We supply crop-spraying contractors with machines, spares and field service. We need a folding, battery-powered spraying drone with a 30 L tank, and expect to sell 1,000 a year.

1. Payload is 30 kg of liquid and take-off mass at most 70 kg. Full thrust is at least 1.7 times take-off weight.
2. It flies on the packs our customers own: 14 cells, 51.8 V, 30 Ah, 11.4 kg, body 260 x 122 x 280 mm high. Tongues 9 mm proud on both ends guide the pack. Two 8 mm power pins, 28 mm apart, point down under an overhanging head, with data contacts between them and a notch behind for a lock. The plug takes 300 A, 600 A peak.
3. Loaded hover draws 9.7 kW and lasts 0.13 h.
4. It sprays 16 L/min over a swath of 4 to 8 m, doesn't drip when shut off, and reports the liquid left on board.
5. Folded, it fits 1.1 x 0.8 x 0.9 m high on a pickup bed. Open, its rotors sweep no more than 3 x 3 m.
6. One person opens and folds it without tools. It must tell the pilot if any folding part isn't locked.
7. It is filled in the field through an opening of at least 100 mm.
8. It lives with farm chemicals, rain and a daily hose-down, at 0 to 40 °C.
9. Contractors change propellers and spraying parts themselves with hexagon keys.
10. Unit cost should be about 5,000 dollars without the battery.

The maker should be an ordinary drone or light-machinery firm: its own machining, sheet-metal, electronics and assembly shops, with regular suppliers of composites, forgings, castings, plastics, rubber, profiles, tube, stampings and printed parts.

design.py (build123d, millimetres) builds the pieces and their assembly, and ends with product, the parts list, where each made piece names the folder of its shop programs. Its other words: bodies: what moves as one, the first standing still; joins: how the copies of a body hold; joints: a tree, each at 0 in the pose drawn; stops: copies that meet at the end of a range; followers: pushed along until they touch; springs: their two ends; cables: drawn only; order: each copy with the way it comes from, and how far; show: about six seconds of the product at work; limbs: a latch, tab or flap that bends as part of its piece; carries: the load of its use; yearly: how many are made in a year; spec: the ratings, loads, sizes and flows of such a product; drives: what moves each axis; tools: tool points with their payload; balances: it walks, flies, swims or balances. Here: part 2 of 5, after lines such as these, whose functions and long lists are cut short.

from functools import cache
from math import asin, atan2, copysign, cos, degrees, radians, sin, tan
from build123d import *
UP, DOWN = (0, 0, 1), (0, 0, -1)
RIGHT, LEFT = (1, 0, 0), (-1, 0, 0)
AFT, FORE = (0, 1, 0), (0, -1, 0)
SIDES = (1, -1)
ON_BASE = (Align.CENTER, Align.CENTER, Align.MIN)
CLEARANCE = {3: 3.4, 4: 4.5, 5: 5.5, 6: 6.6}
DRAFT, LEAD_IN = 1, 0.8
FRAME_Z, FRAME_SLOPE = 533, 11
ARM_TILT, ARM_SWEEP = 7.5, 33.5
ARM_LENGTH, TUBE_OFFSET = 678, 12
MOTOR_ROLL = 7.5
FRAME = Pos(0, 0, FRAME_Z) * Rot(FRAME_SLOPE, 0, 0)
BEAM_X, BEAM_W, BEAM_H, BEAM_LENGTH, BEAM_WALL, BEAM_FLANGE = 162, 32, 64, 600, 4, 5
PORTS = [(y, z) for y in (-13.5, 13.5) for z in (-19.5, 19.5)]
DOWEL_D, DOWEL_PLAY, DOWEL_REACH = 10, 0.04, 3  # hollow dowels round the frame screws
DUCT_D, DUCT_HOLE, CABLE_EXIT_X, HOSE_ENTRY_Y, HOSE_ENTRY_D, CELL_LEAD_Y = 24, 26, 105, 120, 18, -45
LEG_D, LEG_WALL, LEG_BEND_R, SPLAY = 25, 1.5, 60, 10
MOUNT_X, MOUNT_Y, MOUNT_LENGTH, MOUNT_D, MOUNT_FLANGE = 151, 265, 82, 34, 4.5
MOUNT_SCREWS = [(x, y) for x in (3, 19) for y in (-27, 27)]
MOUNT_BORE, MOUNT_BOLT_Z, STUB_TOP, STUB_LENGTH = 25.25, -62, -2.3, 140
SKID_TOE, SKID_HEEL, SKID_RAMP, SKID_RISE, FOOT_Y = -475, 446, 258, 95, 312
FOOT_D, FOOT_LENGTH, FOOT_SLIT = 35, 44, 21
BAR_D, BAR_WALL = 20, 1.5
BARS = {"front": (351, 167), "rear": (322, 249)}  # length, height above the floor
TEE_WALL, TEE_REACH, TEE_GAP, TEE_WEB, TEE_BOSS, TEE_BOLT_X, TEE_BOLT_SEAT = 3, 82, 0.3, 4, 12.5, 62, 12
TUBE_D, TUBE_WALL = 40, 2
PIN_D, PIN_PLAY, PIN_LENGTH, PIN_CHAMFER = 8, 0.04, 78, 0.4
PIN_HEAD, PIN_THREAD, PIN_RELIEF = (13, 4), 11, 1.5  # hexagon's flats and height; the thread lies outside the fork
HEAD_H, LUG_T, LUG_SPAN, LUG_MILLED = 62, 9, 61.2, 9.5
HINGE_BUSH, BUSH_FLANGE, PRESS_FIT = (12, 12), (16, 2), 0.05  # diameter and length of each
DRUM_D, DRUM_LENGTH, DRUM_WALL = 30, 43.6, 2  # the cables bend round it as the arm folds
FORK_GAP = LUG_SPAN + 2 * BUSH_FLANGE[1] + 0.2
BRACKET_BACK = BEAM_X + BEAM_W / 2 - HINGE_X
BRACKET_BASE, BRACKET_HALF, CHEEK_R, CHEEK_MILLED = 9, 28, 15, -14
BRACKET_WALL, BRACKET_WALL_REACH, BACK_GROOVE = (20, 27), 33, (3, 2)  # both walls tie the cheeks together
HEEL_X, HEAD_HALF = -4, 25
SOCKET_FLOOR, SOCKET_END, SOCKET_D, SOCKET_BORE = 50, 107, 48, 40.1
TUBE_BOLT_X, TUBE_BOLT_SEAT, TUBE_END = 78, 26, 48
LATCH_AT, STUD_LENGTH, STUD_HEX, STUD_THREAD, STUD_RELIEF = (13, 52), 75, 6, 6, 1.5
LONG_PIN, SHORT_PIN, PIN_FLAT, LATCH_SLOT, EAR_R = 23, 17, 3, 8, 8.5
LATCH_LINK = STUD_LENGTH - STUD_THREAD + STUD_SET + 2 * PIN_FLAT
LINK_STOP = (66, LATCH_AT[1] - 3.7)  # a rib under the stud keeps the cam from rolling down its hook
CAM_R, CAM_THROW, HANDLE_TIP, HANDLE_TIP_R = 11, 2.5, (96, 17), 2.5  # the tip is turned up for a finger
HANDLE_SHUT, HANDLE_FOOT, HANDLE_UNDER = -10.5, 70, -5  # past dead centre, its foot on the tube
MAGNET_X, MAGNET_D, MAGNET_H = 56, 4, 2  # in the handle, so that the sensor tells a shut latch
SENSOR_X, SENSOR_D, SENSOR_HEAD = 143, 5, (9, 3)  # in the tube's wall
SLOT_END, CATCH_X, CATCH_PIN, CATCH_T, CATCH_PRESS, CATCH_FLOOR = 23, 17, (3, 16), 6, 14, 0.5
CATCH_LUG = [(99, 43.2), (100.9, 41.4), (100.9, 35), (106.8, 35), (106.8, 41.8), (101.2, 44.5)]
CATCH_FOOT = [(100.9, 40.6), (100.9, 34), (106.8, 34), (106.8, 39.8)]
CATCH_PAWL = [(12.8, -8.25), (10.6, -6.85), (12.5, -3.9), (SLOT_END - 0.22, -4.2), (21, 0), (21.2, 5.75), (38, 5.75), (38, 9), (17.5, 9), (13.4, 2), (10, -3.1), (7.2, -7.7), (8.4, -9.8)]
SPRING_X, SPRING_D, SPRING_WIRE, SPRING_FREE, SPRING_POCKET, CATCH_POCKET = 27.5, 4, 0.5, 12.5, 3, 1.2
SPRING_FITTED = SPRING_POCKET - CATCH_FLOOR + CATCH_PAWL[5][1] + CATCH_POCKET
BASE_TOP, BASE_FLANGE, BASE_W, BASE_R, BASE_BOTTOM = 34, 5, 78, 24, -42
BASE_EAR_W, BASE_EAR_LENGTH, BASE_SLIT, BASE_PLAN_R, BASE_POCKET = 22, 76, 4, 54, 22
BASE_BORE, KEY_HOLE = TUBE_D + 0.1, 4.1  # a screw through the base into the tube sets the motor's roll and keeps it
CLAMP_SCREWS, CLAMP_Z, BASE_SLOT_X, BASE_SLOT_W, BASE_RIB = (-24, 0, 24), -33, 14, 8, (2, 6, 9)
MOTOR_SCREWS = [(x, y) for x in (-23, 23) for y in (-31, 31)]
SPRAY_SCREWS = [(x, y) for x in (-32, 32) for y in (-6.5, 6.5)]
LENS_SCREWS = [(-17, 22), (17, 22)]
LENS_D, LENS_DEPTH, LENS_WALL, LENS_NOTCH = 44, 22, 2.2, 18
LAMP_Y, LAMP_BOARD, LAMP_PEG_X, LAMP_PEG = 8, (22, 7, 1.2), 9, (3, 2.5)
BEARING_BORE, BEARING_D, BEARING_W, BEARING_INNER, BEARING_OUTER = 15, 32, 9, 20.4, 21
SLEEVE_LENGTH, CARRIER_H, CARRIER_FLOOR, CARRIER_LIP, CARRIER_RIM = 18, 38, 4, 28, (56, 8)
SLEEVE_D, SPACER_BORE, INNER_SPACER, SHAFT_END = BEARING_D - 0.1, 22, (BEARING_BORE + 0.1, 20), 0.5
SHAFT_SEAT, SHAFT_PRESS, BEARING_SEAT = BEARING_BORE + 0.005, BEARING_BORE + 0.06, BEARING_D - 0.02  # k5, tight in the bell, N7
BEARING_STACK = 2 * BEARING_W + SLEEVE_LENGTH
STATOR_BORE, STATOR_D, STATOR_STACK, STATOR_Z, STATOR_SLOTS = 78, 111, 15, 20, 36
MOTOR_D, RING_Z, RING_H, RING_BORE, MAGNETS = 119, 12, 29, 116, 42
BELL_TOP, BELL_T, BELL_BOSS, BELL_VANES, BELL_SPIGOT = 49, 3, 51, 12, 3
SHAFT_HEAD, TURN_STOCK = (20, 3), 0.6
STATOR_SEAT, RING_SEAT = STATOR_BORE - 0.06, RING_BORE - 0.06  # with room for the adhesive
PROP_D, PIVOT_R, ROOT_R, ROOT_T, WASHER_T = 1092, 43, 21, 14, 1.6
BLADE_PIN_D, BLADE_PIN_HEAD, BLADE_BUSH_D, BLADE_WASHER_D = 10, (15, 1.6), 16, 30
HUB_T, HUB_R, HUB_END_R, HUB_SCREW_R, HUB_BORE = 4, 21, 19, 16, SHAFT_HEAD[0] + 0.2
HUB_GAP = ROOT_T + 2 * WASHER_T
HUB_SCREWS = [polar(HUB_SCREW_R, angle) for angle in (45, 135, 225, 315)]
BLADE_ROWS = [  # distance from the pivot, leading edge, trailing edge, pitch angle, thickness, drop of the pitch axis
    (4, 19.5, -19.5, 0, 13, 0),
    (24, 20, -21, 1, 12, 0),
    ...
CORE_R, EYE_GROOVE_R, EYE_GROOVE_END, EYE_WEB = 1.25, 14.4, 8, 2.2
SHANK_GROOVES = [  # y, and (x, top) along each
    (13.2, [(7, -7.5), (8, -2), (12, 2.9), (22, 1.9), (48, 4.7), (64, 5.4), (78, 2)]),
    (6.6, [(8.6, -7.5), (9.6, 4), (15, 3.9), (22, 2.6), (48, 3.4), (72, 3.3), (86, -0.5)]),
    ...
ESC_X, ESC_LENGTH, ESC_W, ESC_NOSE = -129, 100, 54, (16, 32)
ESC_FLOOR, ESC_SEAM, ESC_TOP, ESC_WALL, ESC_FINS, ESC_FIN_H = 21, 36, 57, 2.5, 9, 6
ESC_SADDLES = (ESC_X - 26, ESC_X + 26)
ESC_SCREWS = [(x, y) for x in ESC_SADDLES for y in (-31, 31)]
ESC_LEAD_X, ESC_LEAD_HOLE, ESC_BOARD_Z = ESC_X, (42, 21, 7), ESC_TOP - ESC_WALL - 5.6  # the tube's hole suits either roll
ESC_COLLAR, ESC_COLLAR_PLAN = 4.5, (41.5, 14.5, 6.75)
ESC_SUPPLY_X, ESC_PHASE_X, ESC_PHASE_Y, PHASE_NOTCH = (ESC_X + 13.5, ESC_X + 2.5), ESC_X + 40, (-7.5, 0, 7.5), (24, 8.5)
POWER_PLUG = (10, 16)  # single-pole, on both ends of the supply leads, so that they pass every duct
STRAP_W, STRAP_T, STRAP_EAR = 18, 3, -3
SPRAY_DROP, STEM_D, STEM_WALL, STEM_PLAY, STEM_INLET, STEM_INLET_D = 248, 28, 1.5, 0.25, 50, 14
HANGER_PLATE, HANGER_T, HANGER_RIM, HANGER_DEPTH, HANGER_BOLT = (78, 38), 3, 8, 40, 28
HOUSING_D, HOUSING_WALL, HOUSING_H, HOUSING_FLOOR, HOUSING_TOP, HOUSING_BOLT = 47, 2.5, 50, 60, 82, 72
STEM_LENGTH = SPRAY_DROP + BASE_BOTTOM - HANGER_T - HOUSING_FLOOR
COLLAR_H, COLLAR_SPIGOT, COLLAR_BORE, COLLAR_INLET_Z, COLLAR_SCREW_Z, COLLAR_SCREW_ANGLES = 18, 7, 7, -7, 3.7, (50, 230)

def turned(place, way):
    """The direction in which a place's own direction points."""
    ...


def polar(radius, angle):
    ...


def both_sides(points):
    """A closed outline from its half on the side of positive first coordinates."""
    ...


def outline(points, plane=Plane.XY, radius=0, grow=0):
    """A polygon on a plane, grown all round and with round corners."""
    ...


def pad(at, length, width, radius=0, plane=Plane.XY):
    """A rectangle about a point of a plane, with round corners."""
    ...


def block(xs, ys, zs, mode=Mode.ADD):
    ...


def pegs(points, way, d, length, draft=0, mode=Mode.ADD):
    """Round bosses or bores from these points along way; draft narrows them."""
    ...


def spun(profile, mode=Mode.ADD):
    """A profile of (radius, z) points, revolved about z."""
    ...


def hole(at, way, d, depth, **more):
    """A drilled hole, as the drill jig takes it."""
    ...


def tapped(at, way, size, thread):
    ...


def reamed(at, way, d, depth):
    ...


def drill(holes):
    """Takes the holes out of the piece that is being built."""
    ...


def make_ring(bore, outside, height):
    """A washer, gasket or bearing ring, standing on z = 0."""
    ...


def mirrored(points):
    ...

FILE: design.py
def skid_lean():
    """How far the frame's axis rises within the plane of a skid."""
    return degrees(atan2(tan(radians(FRAME_SLOPE)), cos(radians(SPLAY))))


def skid_place(side):
    """The skid lies in this place's y-z plane, y level."""
    return FRAME * Pos(side * MOUNT_X, 0, -BEAM_H / 2) * Rot(0, -side * SPLAY, 0) * Rot(-skid_lean(), 0, 0)


def skid_level(height):
    place = skid_place(1)
    return (height - place.position.Z) / turned(place, UP).Z


def on_stub(end, z):
    return (Rot(skid_lean(), 0, 0) * Pos(0, end * MOUNT_Y, z)).position


def skid_corners():
    """The corners of the skid's centre line, from the front mount to the rear one."""
    low = skid_level(FOOT_D / 2)
    arch = both_sides([(-SKID_RAMP, low), (SKID_RISE - SKID_RAMP, low + SKID_RISE)])
    runner = [Vector(0, y, z) for y, z in [(SKID_TOE, low), *arch, (SKID_HEEL, low)]]
    return [on_stub(-1, STUB_TOP), on_stub(-1, -STUB_LENGTH), *runner, on_stub(1, -STUB_LENGTH), on_stub(1, STUB_TOP)]


def skid_holes():
    across = turned(Rot(skid_lean(), 0, 0), AFT)
    return [hole(on_stub(end, MOUNT_BOLT_Z) - across * (LEG_D / 2), across, CLEARANCE[4], LEG_D + 1) for end in SIDES]


@cache
def make_skid():
    corners = skid_corners()
    with BuildPart() as skid:
        with BuildLine():
            FilletPolyline(*corners, radius=LEG_BEND_R)
        with BuildSketch(Plane(corners[0], z_dir=corners[1] - corners[0])):
            Circle(LEG_D / 2)
            Circle(LEG_D / 2 - LEG_WALL, mode=Mode.SUBTRACT)
        sweep()
        drill(skid_holes())
    return skid.part


def mount_seat():
    """The side beam's underside, as the gear mount sees it."""
    return Plane(Rot(0, SPLAY, 0))


def mount_radius(z):
    return MOUNT_D / 2 + z * tan(radians(0.6))


def mount_holes():
    seat = mount_seat().offset(-MOUNT_FLANGE)
    holes = [hole((0, 0, -MOUNT_LENGTH), UP, MOUNT_BORE, MOUNT_LENGTH + 4, countersink=MOUNT_BORE + 2)]
    holes.append(hole((0, -mount_radius(MOUNT_BOLT_Z), MOUNT_BOLT_Z), AFT, CLEARANCE[4], MOUNT_D + 1))
    return holes + [hole(seat.from_local_coords((x, y, 0)), seat.z_dir, CLEARANCE[4], MOUNT_FLANGE + 1) for x, y in MOUNT_SCREWS]


@cache
def mount_moulding():
    """A socket along -z under a slanted flange, with a web toward the middle of the aircraft."""
    seat, top = mount_seat(), 10
    with BuildPart() as mount:
        extrude(pad((4, 0, top), 43, 68, 5), -25, taper=DRAFT)
        split(bisect_by=seat.offset(-MOUNT_FLANGE))
        pegs([(0, 0, top)], DOWN, 2 * mount_radius(top), MOUNT_LENGTH + top, draft=0.6)
        with BuildPart():
            extrude(pad((-32, 0, top), 38, 4.4), -MOUNT_LENGTH - top + 2, taper=0.6)
            split(bisect_by=Plane((-50, 0, -52), z_dir=(-0.75, 0, -0.66)), keep=Keep.BOTTOM)
        split(bisect_by=seat, keep=Keep.BOTTOM)
        with BuildPart(mode=Mode.SUBTRACT):
            pegs([(0, 0, -MOUNT_LENGTH)], UP, LEG_D - 0.3, MOUNT_LENGTH + top, draft=0.55)
            split(bisect_by=seat.offset(-2.5), keep=Keep.BOTTOM)
    return mount.part


@cache
def make_gear_mount():
    with BuildPart() as mount:
        add(mount_moulding())
        drill(mount_holes())
    return mount.part


def leg_at(side, bar):
    """Where a crossbar meets a leg, and the way up that leg."""
    corners = [(skid_place(side) * Pos(corner)).position for corner in skid_corners()]
    knee, heel = corners[1:3] if bar == "front" else corners[-2:-4:-1]
    up = (knee - heel).normalized()
    return heel + up * ((BARS[bar][1] - heel.Z) / up.Z), up


def tee_place(side, bar):
    """On the leg's axis: x along the crossbar, the leg in the x-z plane."""
    at, up = leg_at(side, bar)
    return Plane(at, x_dir=(-side, 0, 0), z_dir=(0, up.Y, up.Z)).location


def tee_lean(bar):
    return Rot(0, degrees(asin(-leg_at(1, bar)[1].X)), 0)


def tee_screws(bar):
    """(x, z) of the two screws that draw the halves together."""
    return [(at.X, at.Z) for at in ((tee_lean(bar) * Pos(x, 0, z)).position for x, z in ((21, 21), (-20.5, 0)))]


def tee_holes(bar):
    """The half on the +y side is tapped."""
    return [tapped((x, TEE_GAP, z), AFT, 4, TEE_BOSS + 2) for x, z in tee_screws(bar)]


@cache
def tee_moulding(bar, face):
    lean, leg, cross = tee_lean(bar), LEG_D / 2, BAR_D / 2
    with BuildPart() as leg_sleeve:
        spun([(0, -20), (leg, -20), (leg + TEE_WALL, -19), (leg + TEE_WALL, 37), (leg, 38), (0, 38)])
    with BuildPart() as bar_sleeve:
        spun([(0, 0), (cross + TEE_WALL, 0), (cross + TEE_WALL, TEE_REACH - 0.6), (cross + TEE_WALL - 0.6, TEE_REACH), (0, TEE_REACH)])
    with BuildPart() as half:
        add([lean * leg_sleeve.part, Rot(0, 90, 0) * bar_sleeve.part])
        extrude(lean * outline([(0, 0), (46, 8), (46, 19), (14, 35), (0, 35)], Plane.XZ), TEE_WEB, dir=AFT, taper=2)
        extrude(lean * outline([(0, -16), (-26.5, -7), (-26.5, 7), (0, 16)], Plane.XZ, 3), TEE_WEB, dir=AFT, taper=2)
        screws = [(x, 0, z) for x, z in tee_screws(bar)]
        if face > 0:
            pegs(screws, AFT, 9, TEE_BOSS, draft=2)
        split(bisect_by=Plane.XZ.offset(-TEE_GAP), keep=Keep.BOTTOM)
        pegs([(lean * Pos(0, 0, -30)).position], turned(lean, UP), LEG_D, 80, mode=Mode.SUBTRACT)
        pegs([(0, 0, 0)], RIGHT, BAR_D, TEE_REACH + 1, mode=Mode.SUBTRACT)
        pegs([(TEE_BOLT_X, TEE_BOLT_SEAT, 0)], AFT, 9, 2, mode=Mode.SUBTRACT)
        pegs([(TEE_BOLT_X, 0, 0)], AFT, CLEARANCE[4], 15, mode=Mode.SUBTRACT)
        if face > 0:
            pegs(screws, AFT, 2.9, TEE_BOSS, draft=-DRAFT, mode=Mode.SUBTRACT)
        else:
            pegs(screws, AFT, CLEARANCE[4], TEE_BOSS, mode=Mode.SUBTRACT)
            mirror(about=Plane.XZ, mode=Mode.REPLACE)
    return half.part


@cache
def make_tee_half(bar, face):
    with BuildPart() as half:
        add(tee_moulding(bar, face))
        if face > 0:
            drill(tee_holes(bar))
    return half.part


def crossbar_holes(bar):
    x = leg_at(1, bar)[0].X - TEE_BOLT_X
    return [hole((side * x, -BAR_D / 2, 0), AFT, CLEARANCE[4], BAR_D + 1) for side in SIDES]


@cache
def make_crossbar(bar):
    with BuildPart() as tube:
        with BuildSketch(Plane.YZ):
            Circle(BAR_D / 2)
            Circle(BAR_D / 2 - BAR_WALL, mode=Mode.SUBTRACT)
        extrude(amount=BARS[bar][0] / 2, both=True)
        drill(crossbar_holes(bar))
    return tube.part


@cache
def make_foot():
    """A rubber sleeve along z, slit toward +y."""
    r, end = FOOT_D / 2, FOOT_LENGTH / 2
    with BuildPart() as foot:
        spun([(LEG_D / 2, -end), (r - 3, -end), (r, 5 - end), (r, end - 5), (r - 3, end), (LEG_D / 2, end)])
        block((-FOOT_SLIT / 2, FOOT_SLIT / 2), (0, r), (-end, end), Mode.SUBTRACT)
    return foot.part


# ---------------------------------------------------------------- arm hinge and latch


def swept(point):
    """A point of the open arm, as the bracket sees it."""
    at = (Rot(0, 0, ARM_SWEEP) * Pos(point)).position
    return at.X, at.Y


def ridge(y, z, length):
    """A drafted wall that stands out from the bracket's back, between these limits."""
    foot = pad((sum(y) / 2, sum(z) / 2, BRACKET_BACK), y[1] - y[0], z[1] - z[0], plane=Plane.YZ)
    extrude(foot, length, taper=0.7)


@cache
def bracket_pins():
    """They core the back out behind the cheeks, walls and ears, and deeper where these meet"""
    wall, cheek, ear = sum(BRACKET_WALL) / 2, PIN_LENGTH / 2 - 3.6, (LONG_PIN + LATCH_SLOT) / 4
    with BuildPart() as pins:
        pegs([(BRACKET_BACK, a * wall, b * cheek) for a in SIDES for b in SIDES], RIGHT, 4.5, 10, draft=3)
        pegs([(BRACKET_BACK, wall, side * ear) for side in SIDES], RIGHT, 4.5, 4, draft=3)
        for side in SIDES:
            extrude(pad((0, side * cheek, BRACKET_BACK), 2 * wall, BACK_GROOVE[0], plane=Plane.YZ), BACK_GROOVE[1], taper=10)
            extrude(pad((side * wall, 0, BRACKET_BACK), BACK_GROOVE[0], 2 * cheek, plane=Plane.YZ), BACK_GROOVE[1], taper=10)
            extrude(pad((wall + 17, side * ear, BRACKET_BACK), 34, BACK_GROOVE[0], plane=Plane.YZ), BACK_GROOVE[1], taper=10)
    return pins.part


@cache
def bracket_casting():
    top, reach, latch = PIN_LENGTH / 2 + 1.3, CHEEK_R - BRACKET_BACK, swept(LATCH_AT)
    cheeks = [(y, z) for z in ((FORK_GAP / 2 - 1, top), (-top, 1 - FORK_GAP / 2)) for y in [(-BRACKET_HALF, BRACKET_HALF)]]
    with BuildSketch() as cheek_plan:
        Circle(CHEEK_R)
        with Locations((BRACKET_BACK + BRACKET_BASE / 2, 0)):
            Rectangle(BRACKET_BASE, 2 * BRACKET_HALF)
        make_hull()
    with BuildSketch() as ear_plan:
        with Locations(latch):
            Circle(EAR_R)
        Polygon((BRACKET_BACK, 24), (-26, 24), (BRACKET_BACK, 62), align=None)
        make_hull()
    with BuildPart() as bracket:
        with BuildPart():
            for y, z in cheeks:
                ridge(y, z, reach + 1)
            extrude(cheek_plan.sketch, top, both=True, mode=Mode.INTERSECT)
        with BuildPart():
            ridge((22, 64), (LATCH_SLOT / 2, LONG_PIN / 2), 42)
            ridge((22, 64), (-LONG_PIN / 2, -LATCH_SLOT / 2), 42)
            extrude(ear_plan.sketch, top, both=True, mode=Mode.INTERSECT)
        with BuildPart():  # the wall that the head's heel meets
            ridge(BRACKET_WALL, (1 - top, top - 1), 36)
            split(bisect_by=Plane((*swept((HEEL_X, 0)), 0), z_dir=(*swept((1, 0)), 0)), keep=Keep.BOTTOM)
        ridge([-y for y in reversed(BRACKET_WALL)], (1 - top, top - 1), BRACKET_WALL_REACH)
        base = [(-BRACKET_HALF, top), (BRACKET_HALF, top), (40, 15), (61.5, 13)]
        extrude(outline(base + [(y, -z) for y, z in reversed(base)], Plane.YZ.offset(BRACKET_BACK)), BRACKET_BASE, taper=0.7)
        face = BRACKET_BACK + BRACKET_BASE
        pegs([(face, y, z) for y, z in PORTS], LEFT, CLEARANCE[6] + 0.4, BRACKET_BASE, draft=2, mode=Mode.SUBTRACT)
        pegs([(face, 0, 0)], LEFT, DUCT_D + 0.4, BRACKET_BASE, draft=2, mode=Mode.SUBTRACT)
        add(bracket_pins(), mode=Mode.SUBTRACT)
    return bracket.part


def bracket_holes():
    holes = [hole((0, 0, PIN_LENGTH / 2), DOWN, PIN_D - 0.1, PIN_LENGTH + 0.8, ream=PIN_D), reamed((*swept(LATCH_AT), LONG_PIN / 2), DOWN, PIN_D, LONG_PIN + 2)]
    return holes + [reamed((BRACKET_BACK, y, z), RIGHT, DOWEL_D, DOWEL_REACH) for y, z in PORTS]


@cache
def make_hinge_bracket():
    with BuildPart() as bracket:
        add(bracket_casting())
        for z in ((-FORK_GAP / 2, FORK_GAP / 2), (PIN_LENGTH / 2, 50), (-50, -PIN_LENGTH / 2)):
            block((CHEEK_MILLED, CHEEK_R), (-BRACKET_HALF, BRACKET_HALF), z, Mode.SUBTRACT)
        drill(bracket_holes())
    return bracket.part


def head_section(x, half, height, corner):
    """A chamfered section of the arm head, drafted both ways from its middle."""
    lean = (height - corner) * tan(radians(1.5))
    upper = [(half - lean, height - corner), (half - lean - corner, height)]
    points = both_sides([(y, -z) for y, z in reversed(upper)] + [(half, 0)] + upper)
    return outline([(y + TUBE_OFFSET, z) for y, z in points], Plane.YZ.offset(x)).face()


@cache
def head_cores():
    """The rooms that the die's three slides form: behind the tube, for the tube, and for the latch stud."""
    gap = HEAD_H / 2 - LUG_T
    with BuildPart() as rear:
        extrude(pad((TUBE_OFFSET, 0, -40), 80, 2 * gap + 1.4, plane=Plane.YZ), 58, taper=0.7)
        rooms = ((18, 41, 2 * gap - 0.4, 3), (28, 40.5, 2 * gap - 1, 3.5), (SOCKET_FLOOR - 2.5, 39.5, 42, 15))
        loft([pad((TUBE_OFFSET, 0, x), w, h, r, Plane.YZ).face() for x, w, h, r in rooms], ruled=True)
        pegs([(SOCKET_FLOOR - 2.5, TUBE_OFFSET, 0)], RIGHT, 36, 2.5, draft=2)
    with BuildPart() as front:
        pegs([(SOCKET_END, TUBE_OFFSET, 0)], LEFT, SOCKET_BORE - 0.5, SOCKET_END - SOCKET_FLOOR, draft=0.7)
        pegs([(SOCKET_END, TUBE_OFFSET, 0)], RIGHT, SOCKET_D + 6, 40)
    with BuildPart() as slot:
        floor = TUBE_OFFSET + HEAD_HALF + 0.5
        extrude(pad((72, 0, -floor - 60), 40, LATCH_SLOT + 2, plane=Plane.XZ), 60, taper=DRAFT)
        extrude(pad((LINK_STOP[0], 0, -floor), 4.4, 2 * LATCH_SLOT, plane=Plane.XZ), floor - LINK_STOP[1], taper=DRAFT, mode=Mode.SUBTRACT)
    return rear.part, front.part, slot.part


@cache
def head_casting():
    top, side = HEAD_H / 2, TUBE_OFFSET + HEAD_HALF
    lean = (top - LUG_T) * tan(radians(DRAFT))
    cam = (LATCH_AT[0] + LATCH_LINK, LATCH_AT[1])
    with BuildSketch() as plan:
        Circle(HEAD_HALF - TUBE_OFFSET + 0.5)
        Polygon((0, -14), (70, -14), (70, side + 1), (HEEL_X - lean, side + 1), (HEEL_X - lean, 20), (-11.5, 7), align=None)
    with BuildPart() as head:
        stations = [(-15, top, 1), (28, top, 4), (51, HEAD_HALF + 0.5, 13.5), (62, HEAD_HALF + 0.5, 13.5)]  # x, half height, corner
        loft([head_section(x, HEAD_HALF, height, corner) for x, height, corner in stations], ruled=True)
        extrude(plan.sketch, top, both=True, taper=DRAFT, mode=Mode.INTERSECT)
        pegs([(60, TUBE_OFFSET, 0)], RIGHT, SOCKET_D, SOCKET_END - 60)
        pegs([(88, TUBE_OFFSET, 0)], RIGHT, SOCKET_D + 2, 3)
        for way in (UP, DOWN):
            pegs([Vector(TUBE_BOLT_X, TUBE_OFFSET, 0) + Vector(way) * 20], way, 12, TUBE_BOLT_SEAT - 20, draft=3)
        with BuildPart():  # the hook in which the handle's cam lies
            hook = [(58, side - 4), (66, 55), (71, 58.5), (80, 58.5), (80, 43), (78, side - 4)]
            extrude(outline(hook), LONG_PIN / 2 - 1, both=True, taper=DRAFT)
            for way in (UP, DOWN):
                pegs([(*cam, 0)], way, 2 * (CAM_R + CAM_THROW) - 0.15, LONG_PIN, draft=-DRAFT, mode=Mode.SUBTRACT)
        extrude(outline(CATCH_LUG), LATCH_SLOT / 2 - 0.5, both=True)
        extrude(outline(CATCH_FOOT), 8, both=True, taper=DRAFT)
        for x, y, length, width in ((17, -2, 13, 11), (17, 12, 13, 11), (17, 26, 13, 11), (4, 26, 8, 11)):
            for z in SIDES:
                extrude(pad((x, y, z * top), length, width, 2), -z * 1.8, mode=Mode.SUBTRACT)
        add(head_cores(), mode=Mode.SUBTRACT)
    return head.part


def head_holes():
    bolt = [hole((TUBE_BOLT_X, TUBE_OFFSET, side * TUBE_BOLT_SEAT), (0, 0, -side), CLEARANCE[4], 8) for side in SIDES]
    return [reamed((0, 0, LUG_SPAN / 2), DOWN, HINGE_BUSH[0], HEAD_H + 2), *bolt]


@cache
def make_arm_head():
    with BuildPart() as head:
        add(head_casting())
        pegs([(SOCKET_FLOOR, TUBE_OFFSET, 0)], RIGHT, SOCKET_BORE, SOCKET_END - SOCKET_FLOOR, mode=Mode.SUBTRACT)
        pegs([(SOCKET_END, TUBE_OFFSET, 0)], LEFT, SOCKET_BORE + 2 * LEAD_IN, LEAD_IN, draft=45, mode=Mode.SUBTRACT)
        for side in SIDES:
            block((-DRUM_D, LUG_MILLED), (-DRUM_D, 2 * HEAD_HALF), (side * LUG_SPAN / 2, side * HEAD_H), Mode.SUBTRACT)
        drill(head_holes())
    return head.part


@cache
def make_hinge_bush():
    """Bought flanged bush; origin under its flange, whose chamfer leads the arm into the fork."""
    bore, r, (flange, t) = (PIN_D + PIN_PLAY) / 2, (HINGE_BUSH[0] + PRESS_FIT) / 2, BUSH_FLANGE
    end = t - HINGE_BUSH[1]
    with BuildPart() as bush:
        spun([(bore, end), (r - 0.4, end), (r, end + 0.4), (r, 0), (flange / 2, 0), (flange / 2, t - LEAD_IN), (flange / 2 - LEAD_IN, t), (bore + 0.4, t), (bore, t - 0.4)])
    return bush.part


@cache
def make_cable_drum():
    """A rim and a hub on a web. It hangs on the inner ends of the hinge's bushes."""
    r, bore, end, web = DRUM_D / 2, HINGE_BUSH[0] / 2 + 0.2, DRUM_LENGTH / 2, DRUM_WALL / 2
    lean = end * tan(radians(0.6))
    rim = [(r, 0), (r - lean, end), (r - DRUM_WALL + lean, end), (r - DRUM_WALL, web)]
    hub = [(bore + DRUM_WALL, web), (bore + DRUM_WALL - lean, end), (bore + lean, end), (bore, 0)]
    with BuildPart() as drum:
        spun(rim + hub)
        mirror(about=Plane.XY)
    return drum.part


@cache
def make_arm_tube():
    """Bought carbon tube along x, with the holes for its bolt, the sensor, the controller's leads and the motor's key screw, each for either hand."""
    with BuildPart() as tube:
        pegs([(SOCKET_FLOOR, 0, 0)], RIGHT, TUBE_D, ARM_LENGTH + TUBE_END - SOCKET_FLOOR)
        chamfer(tube.edges().filter_by(GeomType.CIRCLE), LEAD_IN)
        for side in SIDES:
            pegs([(SENSOR_X, 0, 0)], (0, side, 0), SENSOR_D + 0.1, TUBE_D, mode=Mode.SUBTRACT)
            pegs([(ARM_LENGTH, 0, 0)], (0, *polar(side, -side * MOTOR_ROLL)), KEY_HOLE, TUBE_D, mode=Mode.SUBTRACT)
        pegs([(0, 0, 0)], RIGHT, TUBE_D - 2 * TUBE_WALL, ARM_LENGTH + TUBE_END, mode=Mode.SUBTRACT)
        pegs([(TUBE_BOLT_X, 0, -TUBE_D)], UP, CLEARANCE[4], 2 * TUBE_D, mode=Mode.SUBTRACT)
        extrude(pad((ARM_LENGTH + ESC_LEAD_X, 0, 0), *ESC_LEAD_HOLE), TUBE_D, mode=Mode.SUBTRACT)
    return tube.part


def hinge_pin_profile():
    """(radius, z) from the thread's tip up to the head; z = 0 is under the head."""
    r, relief, tip = (PIN_D - PIN_PLAY) / 2, -PIN_LENGTH - PIN_RELIEF, -PIN_LENGTH - PIN_THREAD
    thread = [(2.3, tip), (3, tip + 0.7), (3, relief), (2.3, relief), (2.3, -PIN_LENGTH)]
    return [*thread, (r - 0.2, -PIN_LENGTH), (r, 0.2 - PIN_LENGTH), (r, 0)]


@cache
def make_hinge_pin():
    """A solid shoulder bolt, M6; origin under its head."""
    with BuildPart() as pin:
        with BuildSketch():
            RegularPolygon(PIN_HEAD[0] / 2, 6, major_radius=False)
        extrude(amount=PIN_HEAD[1])
        spun([(0, -PIN_LENGTH - PIN_THREAD), *hinge_pin_profile(), (0, 0)])
    return pin.part


def latch_pin_hole(length):
    """The long pin is tapped for the stud; the screw passes through the short one."""
    return tapped((PIN_FLAT, 0, 0), LEFT, 4, 9) if length == LONG_PIN else hole((PIN_FLAT, 0, 0), LEFT, CLEARANCE[4], 9)


@cache
def make_latch_pin(length):
    with BuildPart() as pin:
        Cylinder((PIN_D - PIN_PLAY) / 2, length)
        chamfer(pin.edges().filter_by(GeomType.CIRCLE), PIN_CHAMFER)
        for side in SIDES if length == SHORT_PIN else (1,):
            block((side * PIN_FLAT, side * PIN_D), (-PIN_D, PIN_D), (-LATCH_SLOT / 2, LATCH_SLOT / 2), Mode.SUBTRACT)
        drill([latch_pin_hole(length)])
    return pin.part


def stud_hole():
    return tapped((0, 0, STUD_LENGTH - STUD_THREAD), DOWN, 4, 8)


@cache
def make_latch_stud():
    """Origin on the shoulder; M4 outside toward -z, M4 inside at the other end."""
    with BuildPart() as stud:
        with BuildSketch():
            RegularPolygon(STUD_HEX / 2, 6, major_radius=False)
        extrude(amount=STUD_LENGTH - STUD_THREAD)
        spun([(0, 0), (1.5, 0), (1.5, -STUD_RELIEF), (2, -STUD_RELIEF), (2, 0.5 - STUD_THREAD), (1.5, -STUD_THREAD), (0, -STUD_THREAD)])
        drill([stud_hole()])
    return stud.part


def handle_tip():
    """The middles of the handle's foot and tip, and the step from them to the underside."""
    foot = Vector(HANDLE_FOOT, TUBE_OFFSET + TUBE_D / 2 + HANDLE_TIP_R - LATCH_AT[1]).rotate(Axis.Z, -HANDLE_SHUT)
    tip = Vector(HANDLE_TIP)
    return foot, tip, (tip - foot).normalized().rotate(Axis.Z, -90) * HANDLE_TIP_R


@cache
def handle_casting():
    """Origin on the short pin, the lever along x; the cam's high side points the other way."""
    half, (foot, tip, under) = SHORT_PIN / 2, handle_tip()
    with BuildSketch() as profile:
        with Locations((-CAM_THROW, 0)):
            Circle(CAM_R)
        with Locations(foot, tip):
            Circle(HANDLE_TIP_R)
        Polygon((0, -8), (42, HANDLE_UNDER), (foot.X, HANDLE_UNDER), foot + under, tip + under, tip - under, (foot.X, 2), (42, 3.8), (0, 8), align=None)
    with BuildPart() as handle:
        extrude(profile.sketch, half, both=True)
        plan = [(-16, half), (50, half), (62, 6), (tip.X + 4, 6)]
        extrude(outline(plan + [(x, -z) for x, z in reversed(plan)], Plane.XZ), tip.Y + 4, both=True, taper=DRAFT, mode=Mode.INTERSECT)
        for y in SIDES:
            extrude(pad((SLOT_END - 22, 0, y * (CAM_R + 1)), 44, LATCH_SLOT + 0.6, 1, Plane.XZ), -y * (CAM_R + 1), taper=1.5, mode=Mode.SUBTRACT)
        extrude(pad((SLOT_END + 10, 0, -CAM_R - 1), 30, LATCH_SLOT + 0.2, 1, Plane.XZ), CAM_R + 1 - CATCH_FLOOR, taper=1.5, mode=Mode.SUBTRACT)
    return handle.part


def handle_holes():
    pins = [reamed((x, 0, SHORT_PIN / 2), DOWN, d, SHORT_PIN + 2) for x, d in ((0, PIN_D), (CATCH_X, CATCH_PIN[0]))]
    return [*pins, hole((SPRING_X, CATCH_FLOOR, 0), FORE, SPRING_D + 0.3, SPRING_POCKET), hole((MAGNET_X, HANDLE_UNDER, 0), AFT, MAGNET_D + 0.1, MAGNET_H)]


@cache
def make_latch_handle():
    with BuildPart() as handle:
        add(handle_casting())
        drill(handle_holes())
    return handle.part


def catch_outline():
    return outline(CATCH_PAWL, radius=0.4)


def catch_holes():
    pivot = hole((CATCH_X, 0, CATCH_T / 2), DOWN, CATCH_PIN[0] + 0.2, CATCH_T + 1)
    return [pivot, hole((SPRING_X, CATCH_PAWL[5][1], 0), AFT, SPRING_D + 0.3, CATCH_POCKET)]


@cache
def make_latch_catch():
    """In the handle's coordinates: its hook, its heel against the slot's end, and the thumb's lever over the spring."""
    with BuildPart() as catch:
        extrude(catch_outline(), CATCH_T / 2, both=True)
        drill(catch_holes())
    return catch.part

def spring_seats():
    return CATCH_FLOOR - SPRING_POCKET, CATCH_FLOOR - SPRING_POCKET + SPRING_FITTED


def make_catch_spring():
    return make_ring(SPRING_D - 2 * SPRING_WIRE, SPRING_D, SPRING_FITTED)


@cache
def make_catch_pin():
    """Bought coiled spring pin, ISO 8750, squeezed almost to its hole's size."""
    d, length = CATCH_PIN
    with BuildPart() as pin:
        pegs([(0, 0, 0)], UP, d + 0.04, length)
        pegs([(0, 0, 0)], UP, 0.6 * d, length, mode=Mode.SUBTRACT)
        chamfer(pin.edges().filter_by(GeomType.CIRCLE), 0.3)
    return pin.part


@cache
def make_arm_sensor():
    """Bought Hall switch; origin under its head."""
    (d, height), stem = SENSOR_HEAD, TUBE_WALL + 1
    with BuildPart() as sensor:
        spun([(0, -stem), (SENSOR_D / 2, -stem), (SENSOR_D / 2, 0), (d / 2, 0), (d / 2, height - 1), (d / 2 - 1, height), (0, height)])
    return sensor.part


@cache
def make_tube_plug():
    """Bought rubber plug for the sensor's hole that this hand leaves free; origin under its head."""
    r = SENSOR_D / 2 + 0.15
    with BuildPart() as plug:
        spun([(0, -TUBE_WALL - 1), (r - 0.6, -TUBE_WALL - 1), (r, -TUBE_WALL), (r, 0), (4, 0), (3.2, 0.8), (0, 0.8)])
    return plug.part


@cache
def make_arm_magnet():
    with BuildPart() as magnet:
        Cylinder(MAGNET_D / 2, MAGNET_H, align=ON_BASE)
    return magnet.part


@cache
def make_cable_seal():
    """Bought rubber bush in the cable duct; origin under its flange."""
    with BuildPart() as seal:
        spun([(10, -BRACKET_BASE), (DUCT_D / 2 + 0.2, -BRACKET_BASE), (DUCT_D / 2 + 0.5, 0), (14, 0), (14, 2), (10.5, 2)])
    return seal.part


# ---------------------------------------------------------------- motor


def base_section():
    """The motor base's extrusion: a sleeve for the tube, with a flange above and the clamp's ears below."""
    ear, r = BASE_EAR_W / 2, BASE_BORE / 2
    with BuildSketch(Plane.YZ) as section:
        Circle(BASE_R)
        with Locations((0, BASE_TOP)):
            Rectangle(2 * BASE_R, BASE_TOP, align=(Align.CENTER, Align.MAX))
            Rectangle(BASE_W, BASE_FLANGE, align=(Align.CENTER, Align.MAX))
        with Locations((0, BASE_RIB[1])):
            Rectangle(2 * (BASE_R + BASE_RIB[0]), BASE_RIB[2] - BASE_RIB[1], align=(Align.CENTER, Align.MIN))
        Rectangle(2 * ear, -BASE_BOTTOM, align=(Align.CENTER, Align.MAX))
        Circle(r, mode=Mode.SUBTRACT)
        with Locations((0, 26.5)):
            RectangleRounded(BASE_POCKET + 2, 6, 1.5, mode=Mode.SUBTRACT)
    return section.sketch


def base_holes():
    holes = [hole((x, y, BASE_TOP), DOWN, CLEARANCE[5], BASE_FLANGE + 1) for x, y in MOTOR_SCREWS]
    for x in CLAMP_SCREWS:
        holes.append(tapped((x, -BASE_EAR_W / 2, CLAMP_Z), AFT, 4, BASE_EAR_W + 2))
        holes.append(hole((x, -BASE_EAR_W / 2, CLAMP_Z), AFT, CLEARANCE[4], BASE_EAR_W / 2 - BASE_SLIT / 2))
    holes += [tapped((x, y, BASE_BOTTOM), UP, 3, 11) for x, y in SPRAY_SCREWS]
    holes += [tapped((0, side * BASE_R, 0), (0, -side, 0), 4, 6) for side in SIDES]
    return holes + [tapped((TUBE_END, y, z), LEFT, 3, 8) for y, z in LENS_SCREWS]


@cache
def make_motor_base():
    with BuildPart() as base:
        extrude(base_section(), TUBE_END, both=True)
        with BuildSketch(Plane.XY.offset(BASE_TOP)):
            Rectangle(2 * TUBE_END, BASE_W)
            Circle(BASE_PLAN_R, mode=Mode.SUBTRACT)
            Circle(BASE_POCKET / 2)
        extrude(amount=-BASE_FLANGE, mode=Mode.SUBTRACT)
        for side in SIDES:
            block((side * BASE_EAR_LENGTH / 2, side * TUBE_END), (-BASE_R, BASE_R), (BASE_BOTTOM, -BASE_R), Mode.SUBTRACT)
            block((side * BASE_SLOT_X - BASE_SLOT_W / 2, side * BASE_SLOT_X + BASE_SLOT_W / 2), (-BASE_R, BASE_R), (BASE_BOTTOM, 0), Mode.SUBTRACT)
        block((-TUBE_END, TUBE_END), (-BASE_SLIT / 2, BASE_SLIT / 2), (BASE_BOTTOM, 0), Mode.SUBTRACT)
        drill(base_holes())
    return base.part


@cache
def carrier_vents():
    """Windows in the dish between its screw bosses, and the notch for the phase leads."""
    with BuildPart() as vents:
        for angle in (0, 90, 270):
            extrude(Rot(0, 0, angle) * pad((47.5, 0, 11), 9, 20, 2.5), -12, taper=2)
        extrude(pad((-52, 0, 11), 17, PHASE_NOTCH[0] + 1), -12, taper=2)
    return vents.part


@cache
def carrier_pins():
    """The die's pins for the bearings' bore and for the screw holes."""
    with BuildPart() as core:
        pegs([(0, 0, 0)], UP, BEARING_D - 0.7, BEARING_STACK - TURN_STOCK, draft=DRAFT)
        pegs([(x, y, 0) for x, y in MOTOR_SCREWS], UP, 3.9, 12, draft=2)
    return core.part


@cache
def carrier_casting():
    """A vented dish with the bearing tube in its middle and the stator's seat round it; it stands on z = 0."""
    seat, (r, z), top = STATOR_BORE / 2, CARRIER_RIM, STATOR_Z + STATOR_STACK
    with BuildPart() as carrier:
        spun([(15, 0), (r - z, 0), (r, z), (r, z + 2), (r - 2.5, z + 2), (r - z - 1, CARRIER_FLOOR), (15, CARRIER_FLOOR)])
        spun([(seat - 4, 1), (seat + 2.5, 1), (seat + 2, STATOR_Z + TURN_STOCK), (seat + 0.8, STATOR_Z + TURN_STOCK), (seat + 0.4, top), (seat - 3, top)])
        spun([(15, 1), (20.5, 1), (19.5, CARRIER_H), (CARRIER_LIP / 2, CARRIER_H), (CARRIER_LIP / 2, 1)])
        pegs([(x, y, 1) for x, y in MOTOR_SCREWS], UP, 10.5, 15, draft=2)
        for angle in range(30, 360, 60):
            extrude(Rot(0, 0, angle) * pad((27.5, 0, 1), 19, 3.6), 25, taper=1.2)
        add([carrier_vents(), carrier_pins()], mode=Mode.SUBTRACT)
    return carrier.part


def carrier_holes():
    return [tapped((x, y, 0), UP, 5, 10) for x, y in MOTOR_SCREWS]


@cache
def make_stator_carrier():
    with BuildPart() as carrier:
        add(carrier_casting())
        pegs([(0, 0, 0)], UP, BEARING_SEAT, BEARING_STACK, mode=Mode.SUBTRACT)  # two 6002 bearings
        spun([(STATOR_SEAT / 2, STATOR_Z), (45, STATOR_Z), (45, CARRIER_H), (STATOR_SEAT / 2, CARRIER_H)], Mode.SUBTRACT)
        drill(carrier_holes())
    return carrier.part


@cache
def make_stator():
    """Bought wound stator, 111 x 15; origin on the underside of its stack."""
    with BuildPart() as stator:
        add(make_ring(STATOR_BORE, STATOR_D, STATOR_STACK))
        with PolarLocations(48.5, STATOR_SLOTS), Locations((0, 0, STATOR_STACK / 2)):
            Box(10, 6.6, STATOR_STACK + 11)
    return stator.part


@cache
def make_magnet_ring():
    """Bought rotor ring: a steel band with its magnets; it stands on z = 0."""
    with BuildPart() as ring:
        add(make_ring(RING_BORE, MOTOR_D, RING_H))
        with PolarLocations(RING_BORE / 2 - 0.9, MAGNETS), Locations((0, 0, STATOR_Z - RING_Z + STATOR_STACK / 2)):
            Box(2.2, 7, STATOR_STACK + 2)
    return ring.part


@cache
def bell_bore_core():
    with BuildPart() as core:
        pegs([(0, 0, BEARING_STACK - TURN_STOCK)], UP, BEARING_BORE - 0.8, BELL_BOSS - BEARING_STACK - BELL_T, draft=1.5)
    return core.part


@cache
def bell_casting():
    """The rotor's lid, in heights above the motor base. Its vanes pump cooling air out between the teeth of its rim."""
    under, r, ring_top = BELL_TOP - BELL_T, MOTOR_D / 2, RING_Z + RING_H
    with BuildPart() as bell:
        spun([(0, under), (r, under), (r, BELL_TOP - 2), (r - 2, BELL_TOP), (HUB_R + 1, BELL_TOP), (HUB_R, BELL_BOSS), (0, BELL_BOSS)])
        spun([(0, under), (12, under), (11.6, CARRIER_H + 2), (10, CARRIER_H + 1), (9.7, BEARING_STACK - TURN_STOCK), (0, BEARING_STACK - TURN_STOCK)])
        pegs([(x, y, under) for x, y in HUB_SCREWS], DOWN, 9.5, under - CARRIER_H - 1.5, draft=2)
        with BuildPart():
            shoulder, end = ring_top - TURN_STOCK, ring_top - BELL_SPIGOT
            spun([(r - 4.6, under), (r, under), (r - 0.2, shoulder), (r - 1, shoulder), (r - 1.1, end), (r - 4.3, end)])
            with PolarLocations(0, BELL_VANES, 180 / BELL_VANES) as windows:
                for at in windows.locations:
                    extrude(at * pad((r - 3, 0, 30), 12, 21), under - 30, taper=2, mode=Mode.SUBTRACT)
        with PolarLocations(0, BELL_VANES) as vanes:
            for at in vanes.locations:
                extrude(at * pad((39, 0, under), 36, 2.6), -4, taper=2)
        add(bell_bore_core(), mode=Mode.SUBTRACT)
    return bell.part


def bell_holes():
    return [tapped((x, y, BELL_BOSS), DOWN, 4, 13) for x, y in HUB_SCREWS]


@cache
def make_rotor_bell():
    spigot, ring_top = RING_SEAT / 2, RING_Z + RING_H
    with BuildPart() as bell:
        add(bell_casting())
        split(bisect_by=Plane.XY.offset(BEARING_STACK))
        spun([(spigot, 30), (62, 30), (62, ring_top), (spigot, ring_top)], Mode.SUBTRACT)
        Hole(BEARING_BORE / 2, 60)
        drill(bell_holes())
    return bell.part


def end_thread(profile):
    return tapped((0, 0, profile[0][1]), UP, 6, 14)


def sleeve_pin(profile):
    with BuildPart() as pin:
        spun([(0, profile[0][1]), *profile, (0, profile[-1][1])])
        drill([end_thread(profile)])
    return pin.part


def shaft_profile():
    head, top = SHAFT_HEAD[0] / 2, BELL_BOSS + SHAFT_HEAD[1]
    seat, tight = SHAFT_SEAT / 2, SHAFT_PRESS / 2
    return [(seat - 0.5, SHAFT_END), (seat, SHAFT_END + 0.5), (seat, BEARING_STACK), (tight, BEARING_STACK + 1), (tight, BELL_BOSS), (head, BELL_BOSS), (head, top - 0.5), (head - 0.5, top)]


@cache
def make_motor_shaft():
    """It is pressed into the bell, and its head centres the hub. Its foot ends short, so that the M6 screw there clamps the inner rings."""
    return sleeve_pin(shaft_profile())


@cache
def make_bearing_sleeve():
    """It spaces the bearings' outer rings."""
    with BuildPart() as sleeve:
        Cylinder(SLEEVE_D / 2, SLEEVE_LENGTH, align=ON_BASE)
        Hole(CARRIER_LIP / 2)
    return sleeve.part


def make_bearing_spacer():
    """It spaces the inner rings and is as long as the sleeve, so that no clamping force crosses the balls"""
    return make_ring(*INNER_SPACER, SLEEVE_LENGTH)


# ---------------------------------------------------------------- propeller


def hub_holes():
    return [reamed((side * PIVOT_R, 0, HUB_T), DOWN, BLADE_PIN_D, HUB_T + 2) for side in SIDES]


def hub_plan():
    with BuildSketch() as plan:
        Circle(HUB_R)
        with Locations((-PIVOT_R, 0), (PIVOT_R, 0)):
            Circle(HUB_END_R)
        lean = degrees(asin((HUB_R - HUB_END_R) / PIVOT_R))
        (x0, y0), (x1, y1) = polar(HUB_R, 90 - lean), polar(HUB_END_R, 90 - lean)
        Polygon(*both_sides([(x0, -y0), (PIVOT_R + x1, -y1), (PIVOT_R + x1, y1), (x0, y0)]), align=None)
    return plan.sketch


@cache
def make_hub_plate():
    with BuildPart() as plate:
        extrude(hub_plan(), HUB_T)
        Hole(HUB_BORE / 2)
        pegs([(x, y, 0) for x, y in HUB_SCREWS], UP, CLEARANCE[4], HUB_T, mode=Mode.SUBTRACT)
        drill(hub_holes())
    return plate.part


def spacer_holes():
    return [hole((x, y, HUB_GAP), DOWN, CLEARANCE[4], HUB_GAP + 1) for x, y in HUB_SCREWS]


@cache
def make_hub_spacer():
    with BuildPart() as spacer:
        Cylinder(HUB_R, HUB_GAP, align=ON_BASE)
        Hole(SPACER_BORE / 2)
        drill(spacer_holes())
    return spacer.part


def blade_pin_profile():
    """(radius, z) from the tapped end up to the top of the head; z = 0 is under the head."""
    r, tight, length = (BLADE_PIN_D - PIN_PLAY) / 2, (BLADE_PIN_D + PRESS_FIT) / 2, HUB_GAP + 2 * HUB_T - 0.4
    head, height = BLADE_PIN_HEAD[0] / 2, BLADE_PIN_HEAD[1]
    shank = [(r - PIN_CHAMFER, -length), (r, PIN_CHAMFER - length), (r, -HUB_T - 0.5), (tight, -HUB_T), (tight, 0)]
    return [*shank, (head, 0), (head, height - 0.5), (head - 0.5, height)]


@cache
def make_blade_pin():
    """Origin under its head. It is pressed into the lower hub plate, which holds it while the M6 screw in its end sets the blade's friction."""
    return sleeve_pin(blade_pin_profile())


def chord_line(row, hand, y):
    """The point of a blade section's chord at y from the pitch axis."""
    return Vector(row[0], hand * y, y * tan(radians(row[3])) - row[5])


def airfoil(row, hand):
    _, lead, trail, _, thick, _ = row
    form = [(0.03, 0.42), (0.12, 0.8), (0.3, 1), (0.55, 0.85), (0.8, 0.5)]  # share of the chord, of the thickness
    belly, edge = 0.28, 0.5
    if row[0] < 30:  # the shank is blunt
        form, belly, edge = [(0.03, 0.46), (0.12, 0.85), (0.3, 1), (0.55, 0.98), (0.8, 0.7)], 0.5, 1
    skins = []
    for share, way in ((1 - belly, 1), (belly, -1)):
        lift = Vector(0, 0, way)
        points = [chord_line(row, hand, lead + (trail - lead) * s) + lift * (edge + (share * thick - edge) * t) for s, t in form]
        skins.append([*points, chord_line(row, hand, trail) + lift * edge])
    upper, lower = skins
    skin = Edge.make_spline([*reversed(upper), chord_line(row, hand, lead), *lower], parameters=[0, 4, 8, 12, 15, 17, 18, 19, 21, 24, 28, 32, 36])
    return Face(Wire([skin, Edge.make_line(lower[-1], upper[-1])]))


def groove_section(plane, across, top):
    """A groove's section, open below, at a place across an upright plane."""
    middle, flare = top - CORE_R, (top + ROOT_T) * tan(radians(1.5))
    with BuildSketch(plane) as section:
        with BuildLine():
            ThreePointArc((across - CORE_R, middle), (across, top), (across + CORE_R, middle))
            Polyline((across + CORE_R, middle), (across + CORE_R + flare, -ROOT_T), (across - CORE_R - flare, -ROOT_T), (across - CORE_R, middle))
        make_face()
    return section.sketch.face()


@cache
def eye_groove():
    """In the eye's underside; it is open toward the shank."""
    with BuildPart() as groove:
        revolve(groove_section(Plane.XZ, EYE_GROOVE_R, -EYE_WEB / 2), Axis.Z)
        split(bisect_by=Plane((EYE_GROOVE_END, 0, 0), z_dir=(1, 0, 0.1)), keep=Keep.BOTTOM)
    return groove.part


@cache
def shank_cores(hand):
    """The steel that stands in the grooves below and in the pivot's hole."""
    with BuildPart() as cores:
        add(eye_groove())
        for y, floor in SHANK_GROOVES:
            loft([groove_section(Plane.YZ.offset(x), hand * y, top) for x, top in floor], ruled=True)
        pegs([(0, 0, -ROOT_T)], UP, BLADE_BUSH_D - 0.3, 1.5 * ROOT_T - 3, draft=0.6)
    return cores.part


@cache
def blade_moulding(hand):
    """Origin on its pivot; hand 1 turns anticlockwise seen from above. Eye and shank carry 4.8 kN at full thrust."""
    with BuildPart() as blade:
        loft([airfoil(row, hand) for row in BLADE_ROWS])
        block((0, 2 * ROOT_R), (-2 * ROOT_R, 2 * ROOT_R), (-ROOT_T, -ROOT_T / 2), Mode.SUBTRACT)  # the lower washer's seat
        for way in (UP, DOWN):
            pegs([(0, 0, 0)], way, 2 * ROOT_R, ROOT_T / 2, draft=1)
        add([shank_cores(hand), Rot(180, 0, 0) * eye_groove()], mode=Mode.SUBTRACT)
    return blade.part


def pivot_hole():
    """The drill starts above the sprue's stub."""
    return hole((0, 0, 1.5 * ROOT_T), DOWN, BLADE_BUSH_D - 0.25, 2.5 * ROOT_T, ream=BLADE_BUSH_D)


@cache
def make_blade(hand):
    with BuildPart() as blade:
        add(blade_moulding(hand))
        drill([pivot_hole()])
    return blade.part


@cache
def make_blade_bush():
    """Bought bronze bush that spreads the pin's load over the eye"""
    with BuildPart() as bush:
        Cylinder((BLADE_BUSH_D + PRESS_FIT) / 2, ROOT_T - 0.2)
        chamfer(bush.edges().filter_by(GeomType.CIRCLE), 0.5)
        Hole((BLADE_PIN_D + PIN_PLAY) / 2)
    return bush.part


# ---------------------------------------------------------------- speed controller and lamp


def esc_plan(z, inset=0):
    """The controller's outline, with the nose that covers the phase leads."""
    rear, front, nose = ESC_X - ESC_LENGTH / 2, ESC_X + ESC_LENGTH / 2, ESC_NOSE[1] / 2
    half = [(rear, ESC_W / 2), (front, ESC_W / 2), (front, nose), (front + ESC_NOSE[0], nose)]
    return outline(half + [(x, -y) for x, y in reversed(half)], Plane.XY.offset(z), 4.5 - inset / 2, grow=-inset)


@cache
def esc_room(way):
    """The room inside the tray (way -1) or the case (way 1)."""
    depth = (ESC_TOP - ESC_SEAM if way > 0 else ESC_SEAM - ESC_FLOOR) - ESC_WALL
    with BuildPart() as room:
        extrude(esc_plan(ESC_SEAM, ESC_WALL), way * depth, taper=1.5)
    return room.part


@cache
def phase_notch():
    with BuildPart() as notch:
        extrude(pad((ESC_X + ESC_LENGTH / 2 + ESC_NOSE[0], 0, ESC_SEAM), 10, PHASE_NOTCH[0]), PHASE_NOTCH[1], taper=3)
    return notch.part


def esc_case_holes():
    return [tapped((x, y, ESC_SEAM), UP, 4, 11) for x, y in ESC_SCREWS]


@cache
def esc_case_casting():
    with BuildPart() as case:
        extrude(esc_plan(ESC_SEAM), ESC_TOP - ESC_SEAM, taper=1.5)
        for x, y in ESC_SCREWS:
            extrude(pad((x, y * 0.95, ESC_SEAM), 10, 13, 4), 9, taper=2)
        for fin in range(ESC_FINS):
            extrude(pad((ESC_X - 44 + 6.5 * fin, 0, ESC_TOP), 2.6, ESC_W - 6), ESC_FIN_H, taper=3)
        extrude(pad((ESC_X + 30, 0, ESC_TOP), 32, ESC_W - 8, 3), 2, taper=10)
        add([esc_room(1), phase_notch()], mode=Mode.SUBTRACT)
    return case.part


@cache
def make_esc_case():
    with BuildPart() as case:
        add(esc_case_casting())
        drill(esc_case_holes())
    return case.part


@cache
def esc_tray_pins():
    with BuildPart() as pins:
        pegs([(x, y, 0) for x, y in ESC_SCREWS], UP, CLEARANCE[4], ESC_SEAM, draft=-0.55)
    return pins.part


@cache
def esc_collar_core():
    length, width, radius = ESC_COLLAR_PLAN
    with BuildPart() as core:
        extrude(pad((ESC_LEAD_X, 0, ESC_FLOOR + ESC_WALL), length - 2.7, width - 2.7, radius - 1.35), -ESC_WALL - ESC_COLLAR, taper=DRAFT)
    return core.part


@cache
def make_esc_tray():
    with BuildPart() as esc_tray:
        extrude(esc_plan(ESC_SEAM), ESC_FLOOR - ESC_SEAM, taper=1.5)
        pegs([(x, y, ESC_SEAM) for x, y in ESC_SCREWS], DOWN, 10, ESC_SEAM - 2, draft=0.7)
        for x in ESC_SADDLES:  # saddle ribs
            extrude(pad((x, 0, ESC_FLOOR + 1), 3, 58), 1 - ESC_FLOOR, taper=0.7)
            pegs([(x - 5, 0, 0)], RIGHT, TUBE_D, 10, mode=Mode.SUBTRACT)
        add(esc_room(-1), mode=Mode.SUBTRACT)
        add(esc_tray_pins(), mode=Mode.SUBTRACT)
        extrude(pad((ESC_LEAD_X, 0, ESC_FLOOR), *ESC_COLLAR_PLAN), -ESC_COLLAR, taper=DRAFT)  # it lines the tube's hole and keys the tray
        add(esc_collar_core(), mode=Mode.SUBTRACT)
    return esc_tray.part


@cache
def make_esc_strap():
    """Two half rings under the tube, tied by side rails."""
    outer = TUBE_D / 2 + STRAP_T
    with BuildPart() as ring:
        spun([(0, -STRAP_W / 2), (TUBE_D / 2, -STRAP_W / 2), (outer, 1 - STRAP_W / 2), (outer, STRAP_W / 2 - 1), (TUBE_D / 2, STRAP_W / 2), (0, STRAP_W / 2)])
    with BuildPart() as strap:
        add([Pos(x, 0, 0) * Rot(0, 90, 0) * ring.part for x in ESC_SADDLES])
        split(bisect_by=Plane.XY, keep=Keep.BOTTOM)
        for side in SIDES:
            extrude(pad((ESC_X, side * 28.3, 0), 68, 16, 3), STRAP_EAR, taper=2)
        pegs([(ESC_X - 50, 0, 0)], RIGHT, TUBE_D, 100, mode=Mode.SUBTRACT)
        pegs([(x, y, 0) for x, y in ESC_SCREWS], DOWN, CLEARANCE[4], -STRAP_EAR, mode=Mode.SUBTRACT)
    return strap.part


@cache
def make_esc_board():
    """Bought power stage, potted into the case; it lies against the case's roof."""
    roof = ESC_TOP - ESC_WALL
    with BuildPart() as board:
        extrude(pad((ESC_X, 0, ESC_BOARD_Z), 90, 42, 3), 1.6)
        with Locations((ESC_X - 16, 0, roof - 4)), GridLocations(16, 18, 3, 2):
            Box(11, 12, 4, align=ON_BASE)
        pegs([(ESC_X - 44, y, roof - 12.5) for y in (-13, 0, 13)], RIGHT, 12.5, 26)
        block((ESC_X - 42, ESC_X - 20), (-15, 15), (roof - 9, roof - 5))
        pegs([(x, 0, ESC_BOARD_Z) for x in ESC_SUPPLY_X], DOWN, *POWER_PLUG)
        pegs([(ESC_PHASE_X, y, ESC_BOARD_Z) for y in ESC_PHASE_Y], DOWN, 6.5, 12)
    return board.part


@cache
def lens_body(inset):
    """The lens's dome along z, with the hood under which hose and cable leave the tube."""
    with BuildPart() as body:
        pegs([(0, 0, 0)], UP, LENS_D - 2 * inset, LENS_DEPTH - inset, draft=4)
        fillet(body.edges().sort_by(Axis.Z)[-1], 7 - inset)
        extrude(pad((0, -20 - inset, 0), LENS_NOTCH + 2 * (LENS_WALL - inset), 22 + 2 * inset), LENS_DEPTH - 1 - inset, taper=2)
    return body.part


@cache
def lens_room():
    """Two pegs under the dome's tip hold the lamp with its diodes outward."""
    with BuildPart() as room:
        add(lens_body(LENS_WALL))
        pegs(mirrored([(LAMP_PEG_X, LAMP_Y, LENS_DEPTH - LENS_WALL)]), DOWN, *LAMP_PEG, draft=2, mode=Mode.SUBTRACT)
    return room.part


@cache
def make_lamp_lens():
    with BuildPart() as lens:
        add(lens_body(0))
        extrude(outline(both_sides([(21, 4), (21, 27)]), radius=3), LENS_WALL)
        add(lens_room(), mode=Mode.SUBTRACT)
        pegs([(y, z, 0) for y, z in LENS_SCREWS], UP, CLEARANCE[3], LENS_WALL, mode=Mode.SUBTRACT)
    return lens.part


@cache
def make_lamp():
    """Bought LED module; its diodes stand on z = 0."""
    with BuildPart() as lamp:
        extrude(pad((0, 0, 0), *LAMP_BOARD[:2], 1.5), -LAMP_BOARD[2])
        pegs(mirrored([(4, 0, 0)]), UP, 5, 1.5)
    return lamp.part


# ---------------------------------------------------------------- atomizer


def hanger_radius(depth):
    return STEM_D / 2 + 3.4 - depth * tan(radians(0.6))


def hanger_holes():
    return [hole((0, -hanger_radius(HANGER_BOLT), -HANGER_BOLT), AFT, CLEARANCE[4], 37)]


@cache
def hanger_moulding():
    """A rimmed plate with the stem's socket under it; the notch in its outer end clears the hose."""
    length, width = HANGER_PLATE
    with BuildPart() as hanger:
        extrude(pad((0, 0, 0), length, width, 9), -HANGER_RIM, taper=2)
        extrude(pad((0, 0, -HANGER_RIM), length - 6, width - 6, 6), HANGER_RIM - HANGER_T, taper=2, mode=Mode.SUBTRACT)
        for x, y in SPRAY_SCREWS:
            extrude(pad((x * 1.03, y, 0), 9.5, 7.6, 2.5), -HANGER_RIM, taper=2)
        pegs([(0, 0, 0)], DOWN, 2 * hanger_radius(0), HANGER_DEPTH, draft=0.6)
        with BuildPart():
            extrude(pad((0, 0, 0), length - 20, 3.4), 6 - HANGER_DEPTH, taper=0.6)
            extrude(outline(both_sides([(21, 6 - HANGER_DEPTH), (length / 2 - 10, -20), (length / 2 - 9, 0)]), Plane.XZ), 5, both=True, mode=Mode.INTERSECT)
        pegs([(0, 0, -HANGER_T)], DOWN, STEM_D + STEM_PLAY, HANGER_DEPTH, draft=-0.65, mode=Mode.SUBTRACT)
        pegs([(x, y, 0) for x, y in SPRAY_SCREWS], DOWN, CLEARANCE[3], HANGER_RIM, draft=-1, mode=Mode.SUBTRACT)
        pegs([(length / 2 + 2.8, 0, 0)], DOWN, 8, HANGER_RIM, draft=-2, mode=Mode.SUBTRACT)
    return hanger.part


@cache
def make_atomizer_bracket():
    with BuildPart() as hanger:
        add(hanger_moulding())
        drill(hanger_holes())
    return hanger.part


def stem_holes():
    heights = (HOUSING_BOLT - HOUSING_FLOOR, STEM_LENGTH + HANGER_T - HANGER_BOLT)
    cable = hole((STEM_D / 2, 0, STEM_LENGTH - STEM_INLET), LEFT, STEM_INLET_D, STEM_WALL + 2)
    return [*(hole((0, -STEM_D / 2, z), AFT, CLEARANCE[4], STEM_D + 1) for z in heights), cable]


@cache
def make_atomizer_stem():
    with BuildPart() as stem:
        add(make_ring(STEM_D - 2 * STEM_WALL, STEM_D, STEM_LENGTH))
        drill(stem_holes())
    return stem.part


def housing_radius(z):
    """Outside radius of the barrel, or above the floor of the stem's socket."""
    return (HOUSING_D / 2 if z < HOUSING_FLOOR else STEM_D / 2 + 3.9) - z * tan(radians(0.6))


def housing_holes():
    holes = [hole((0, -housing_radius(HOUSING_BOLT), HOUSING_BOLT), AFT, CLEARANCE[4], 36)]
    for angle in COLLAR_SCREW_ANGLES:
        holes.append(hole((*polar(housing_radius(COLLAR_SCREW_Z), angle), COLLAR_SCREW_Z), (*polar(-1, angle), 0), CLEARANCE[3], 4))
    return holes


@cache
def housing_room():
    inner = [(housing_radius(z) - HOUSING_WALL, z) for z in (0, HOUSING_H - 1)]
    with BuildPart() as room:
        spun([(0, 0), *inner, (STEM_D / 2 + 1.5, HOUSING_FLOOR - HOUSING_WALL), (0, HOUSING_FLOOR - HOUSING_WALL)])
    return room.part
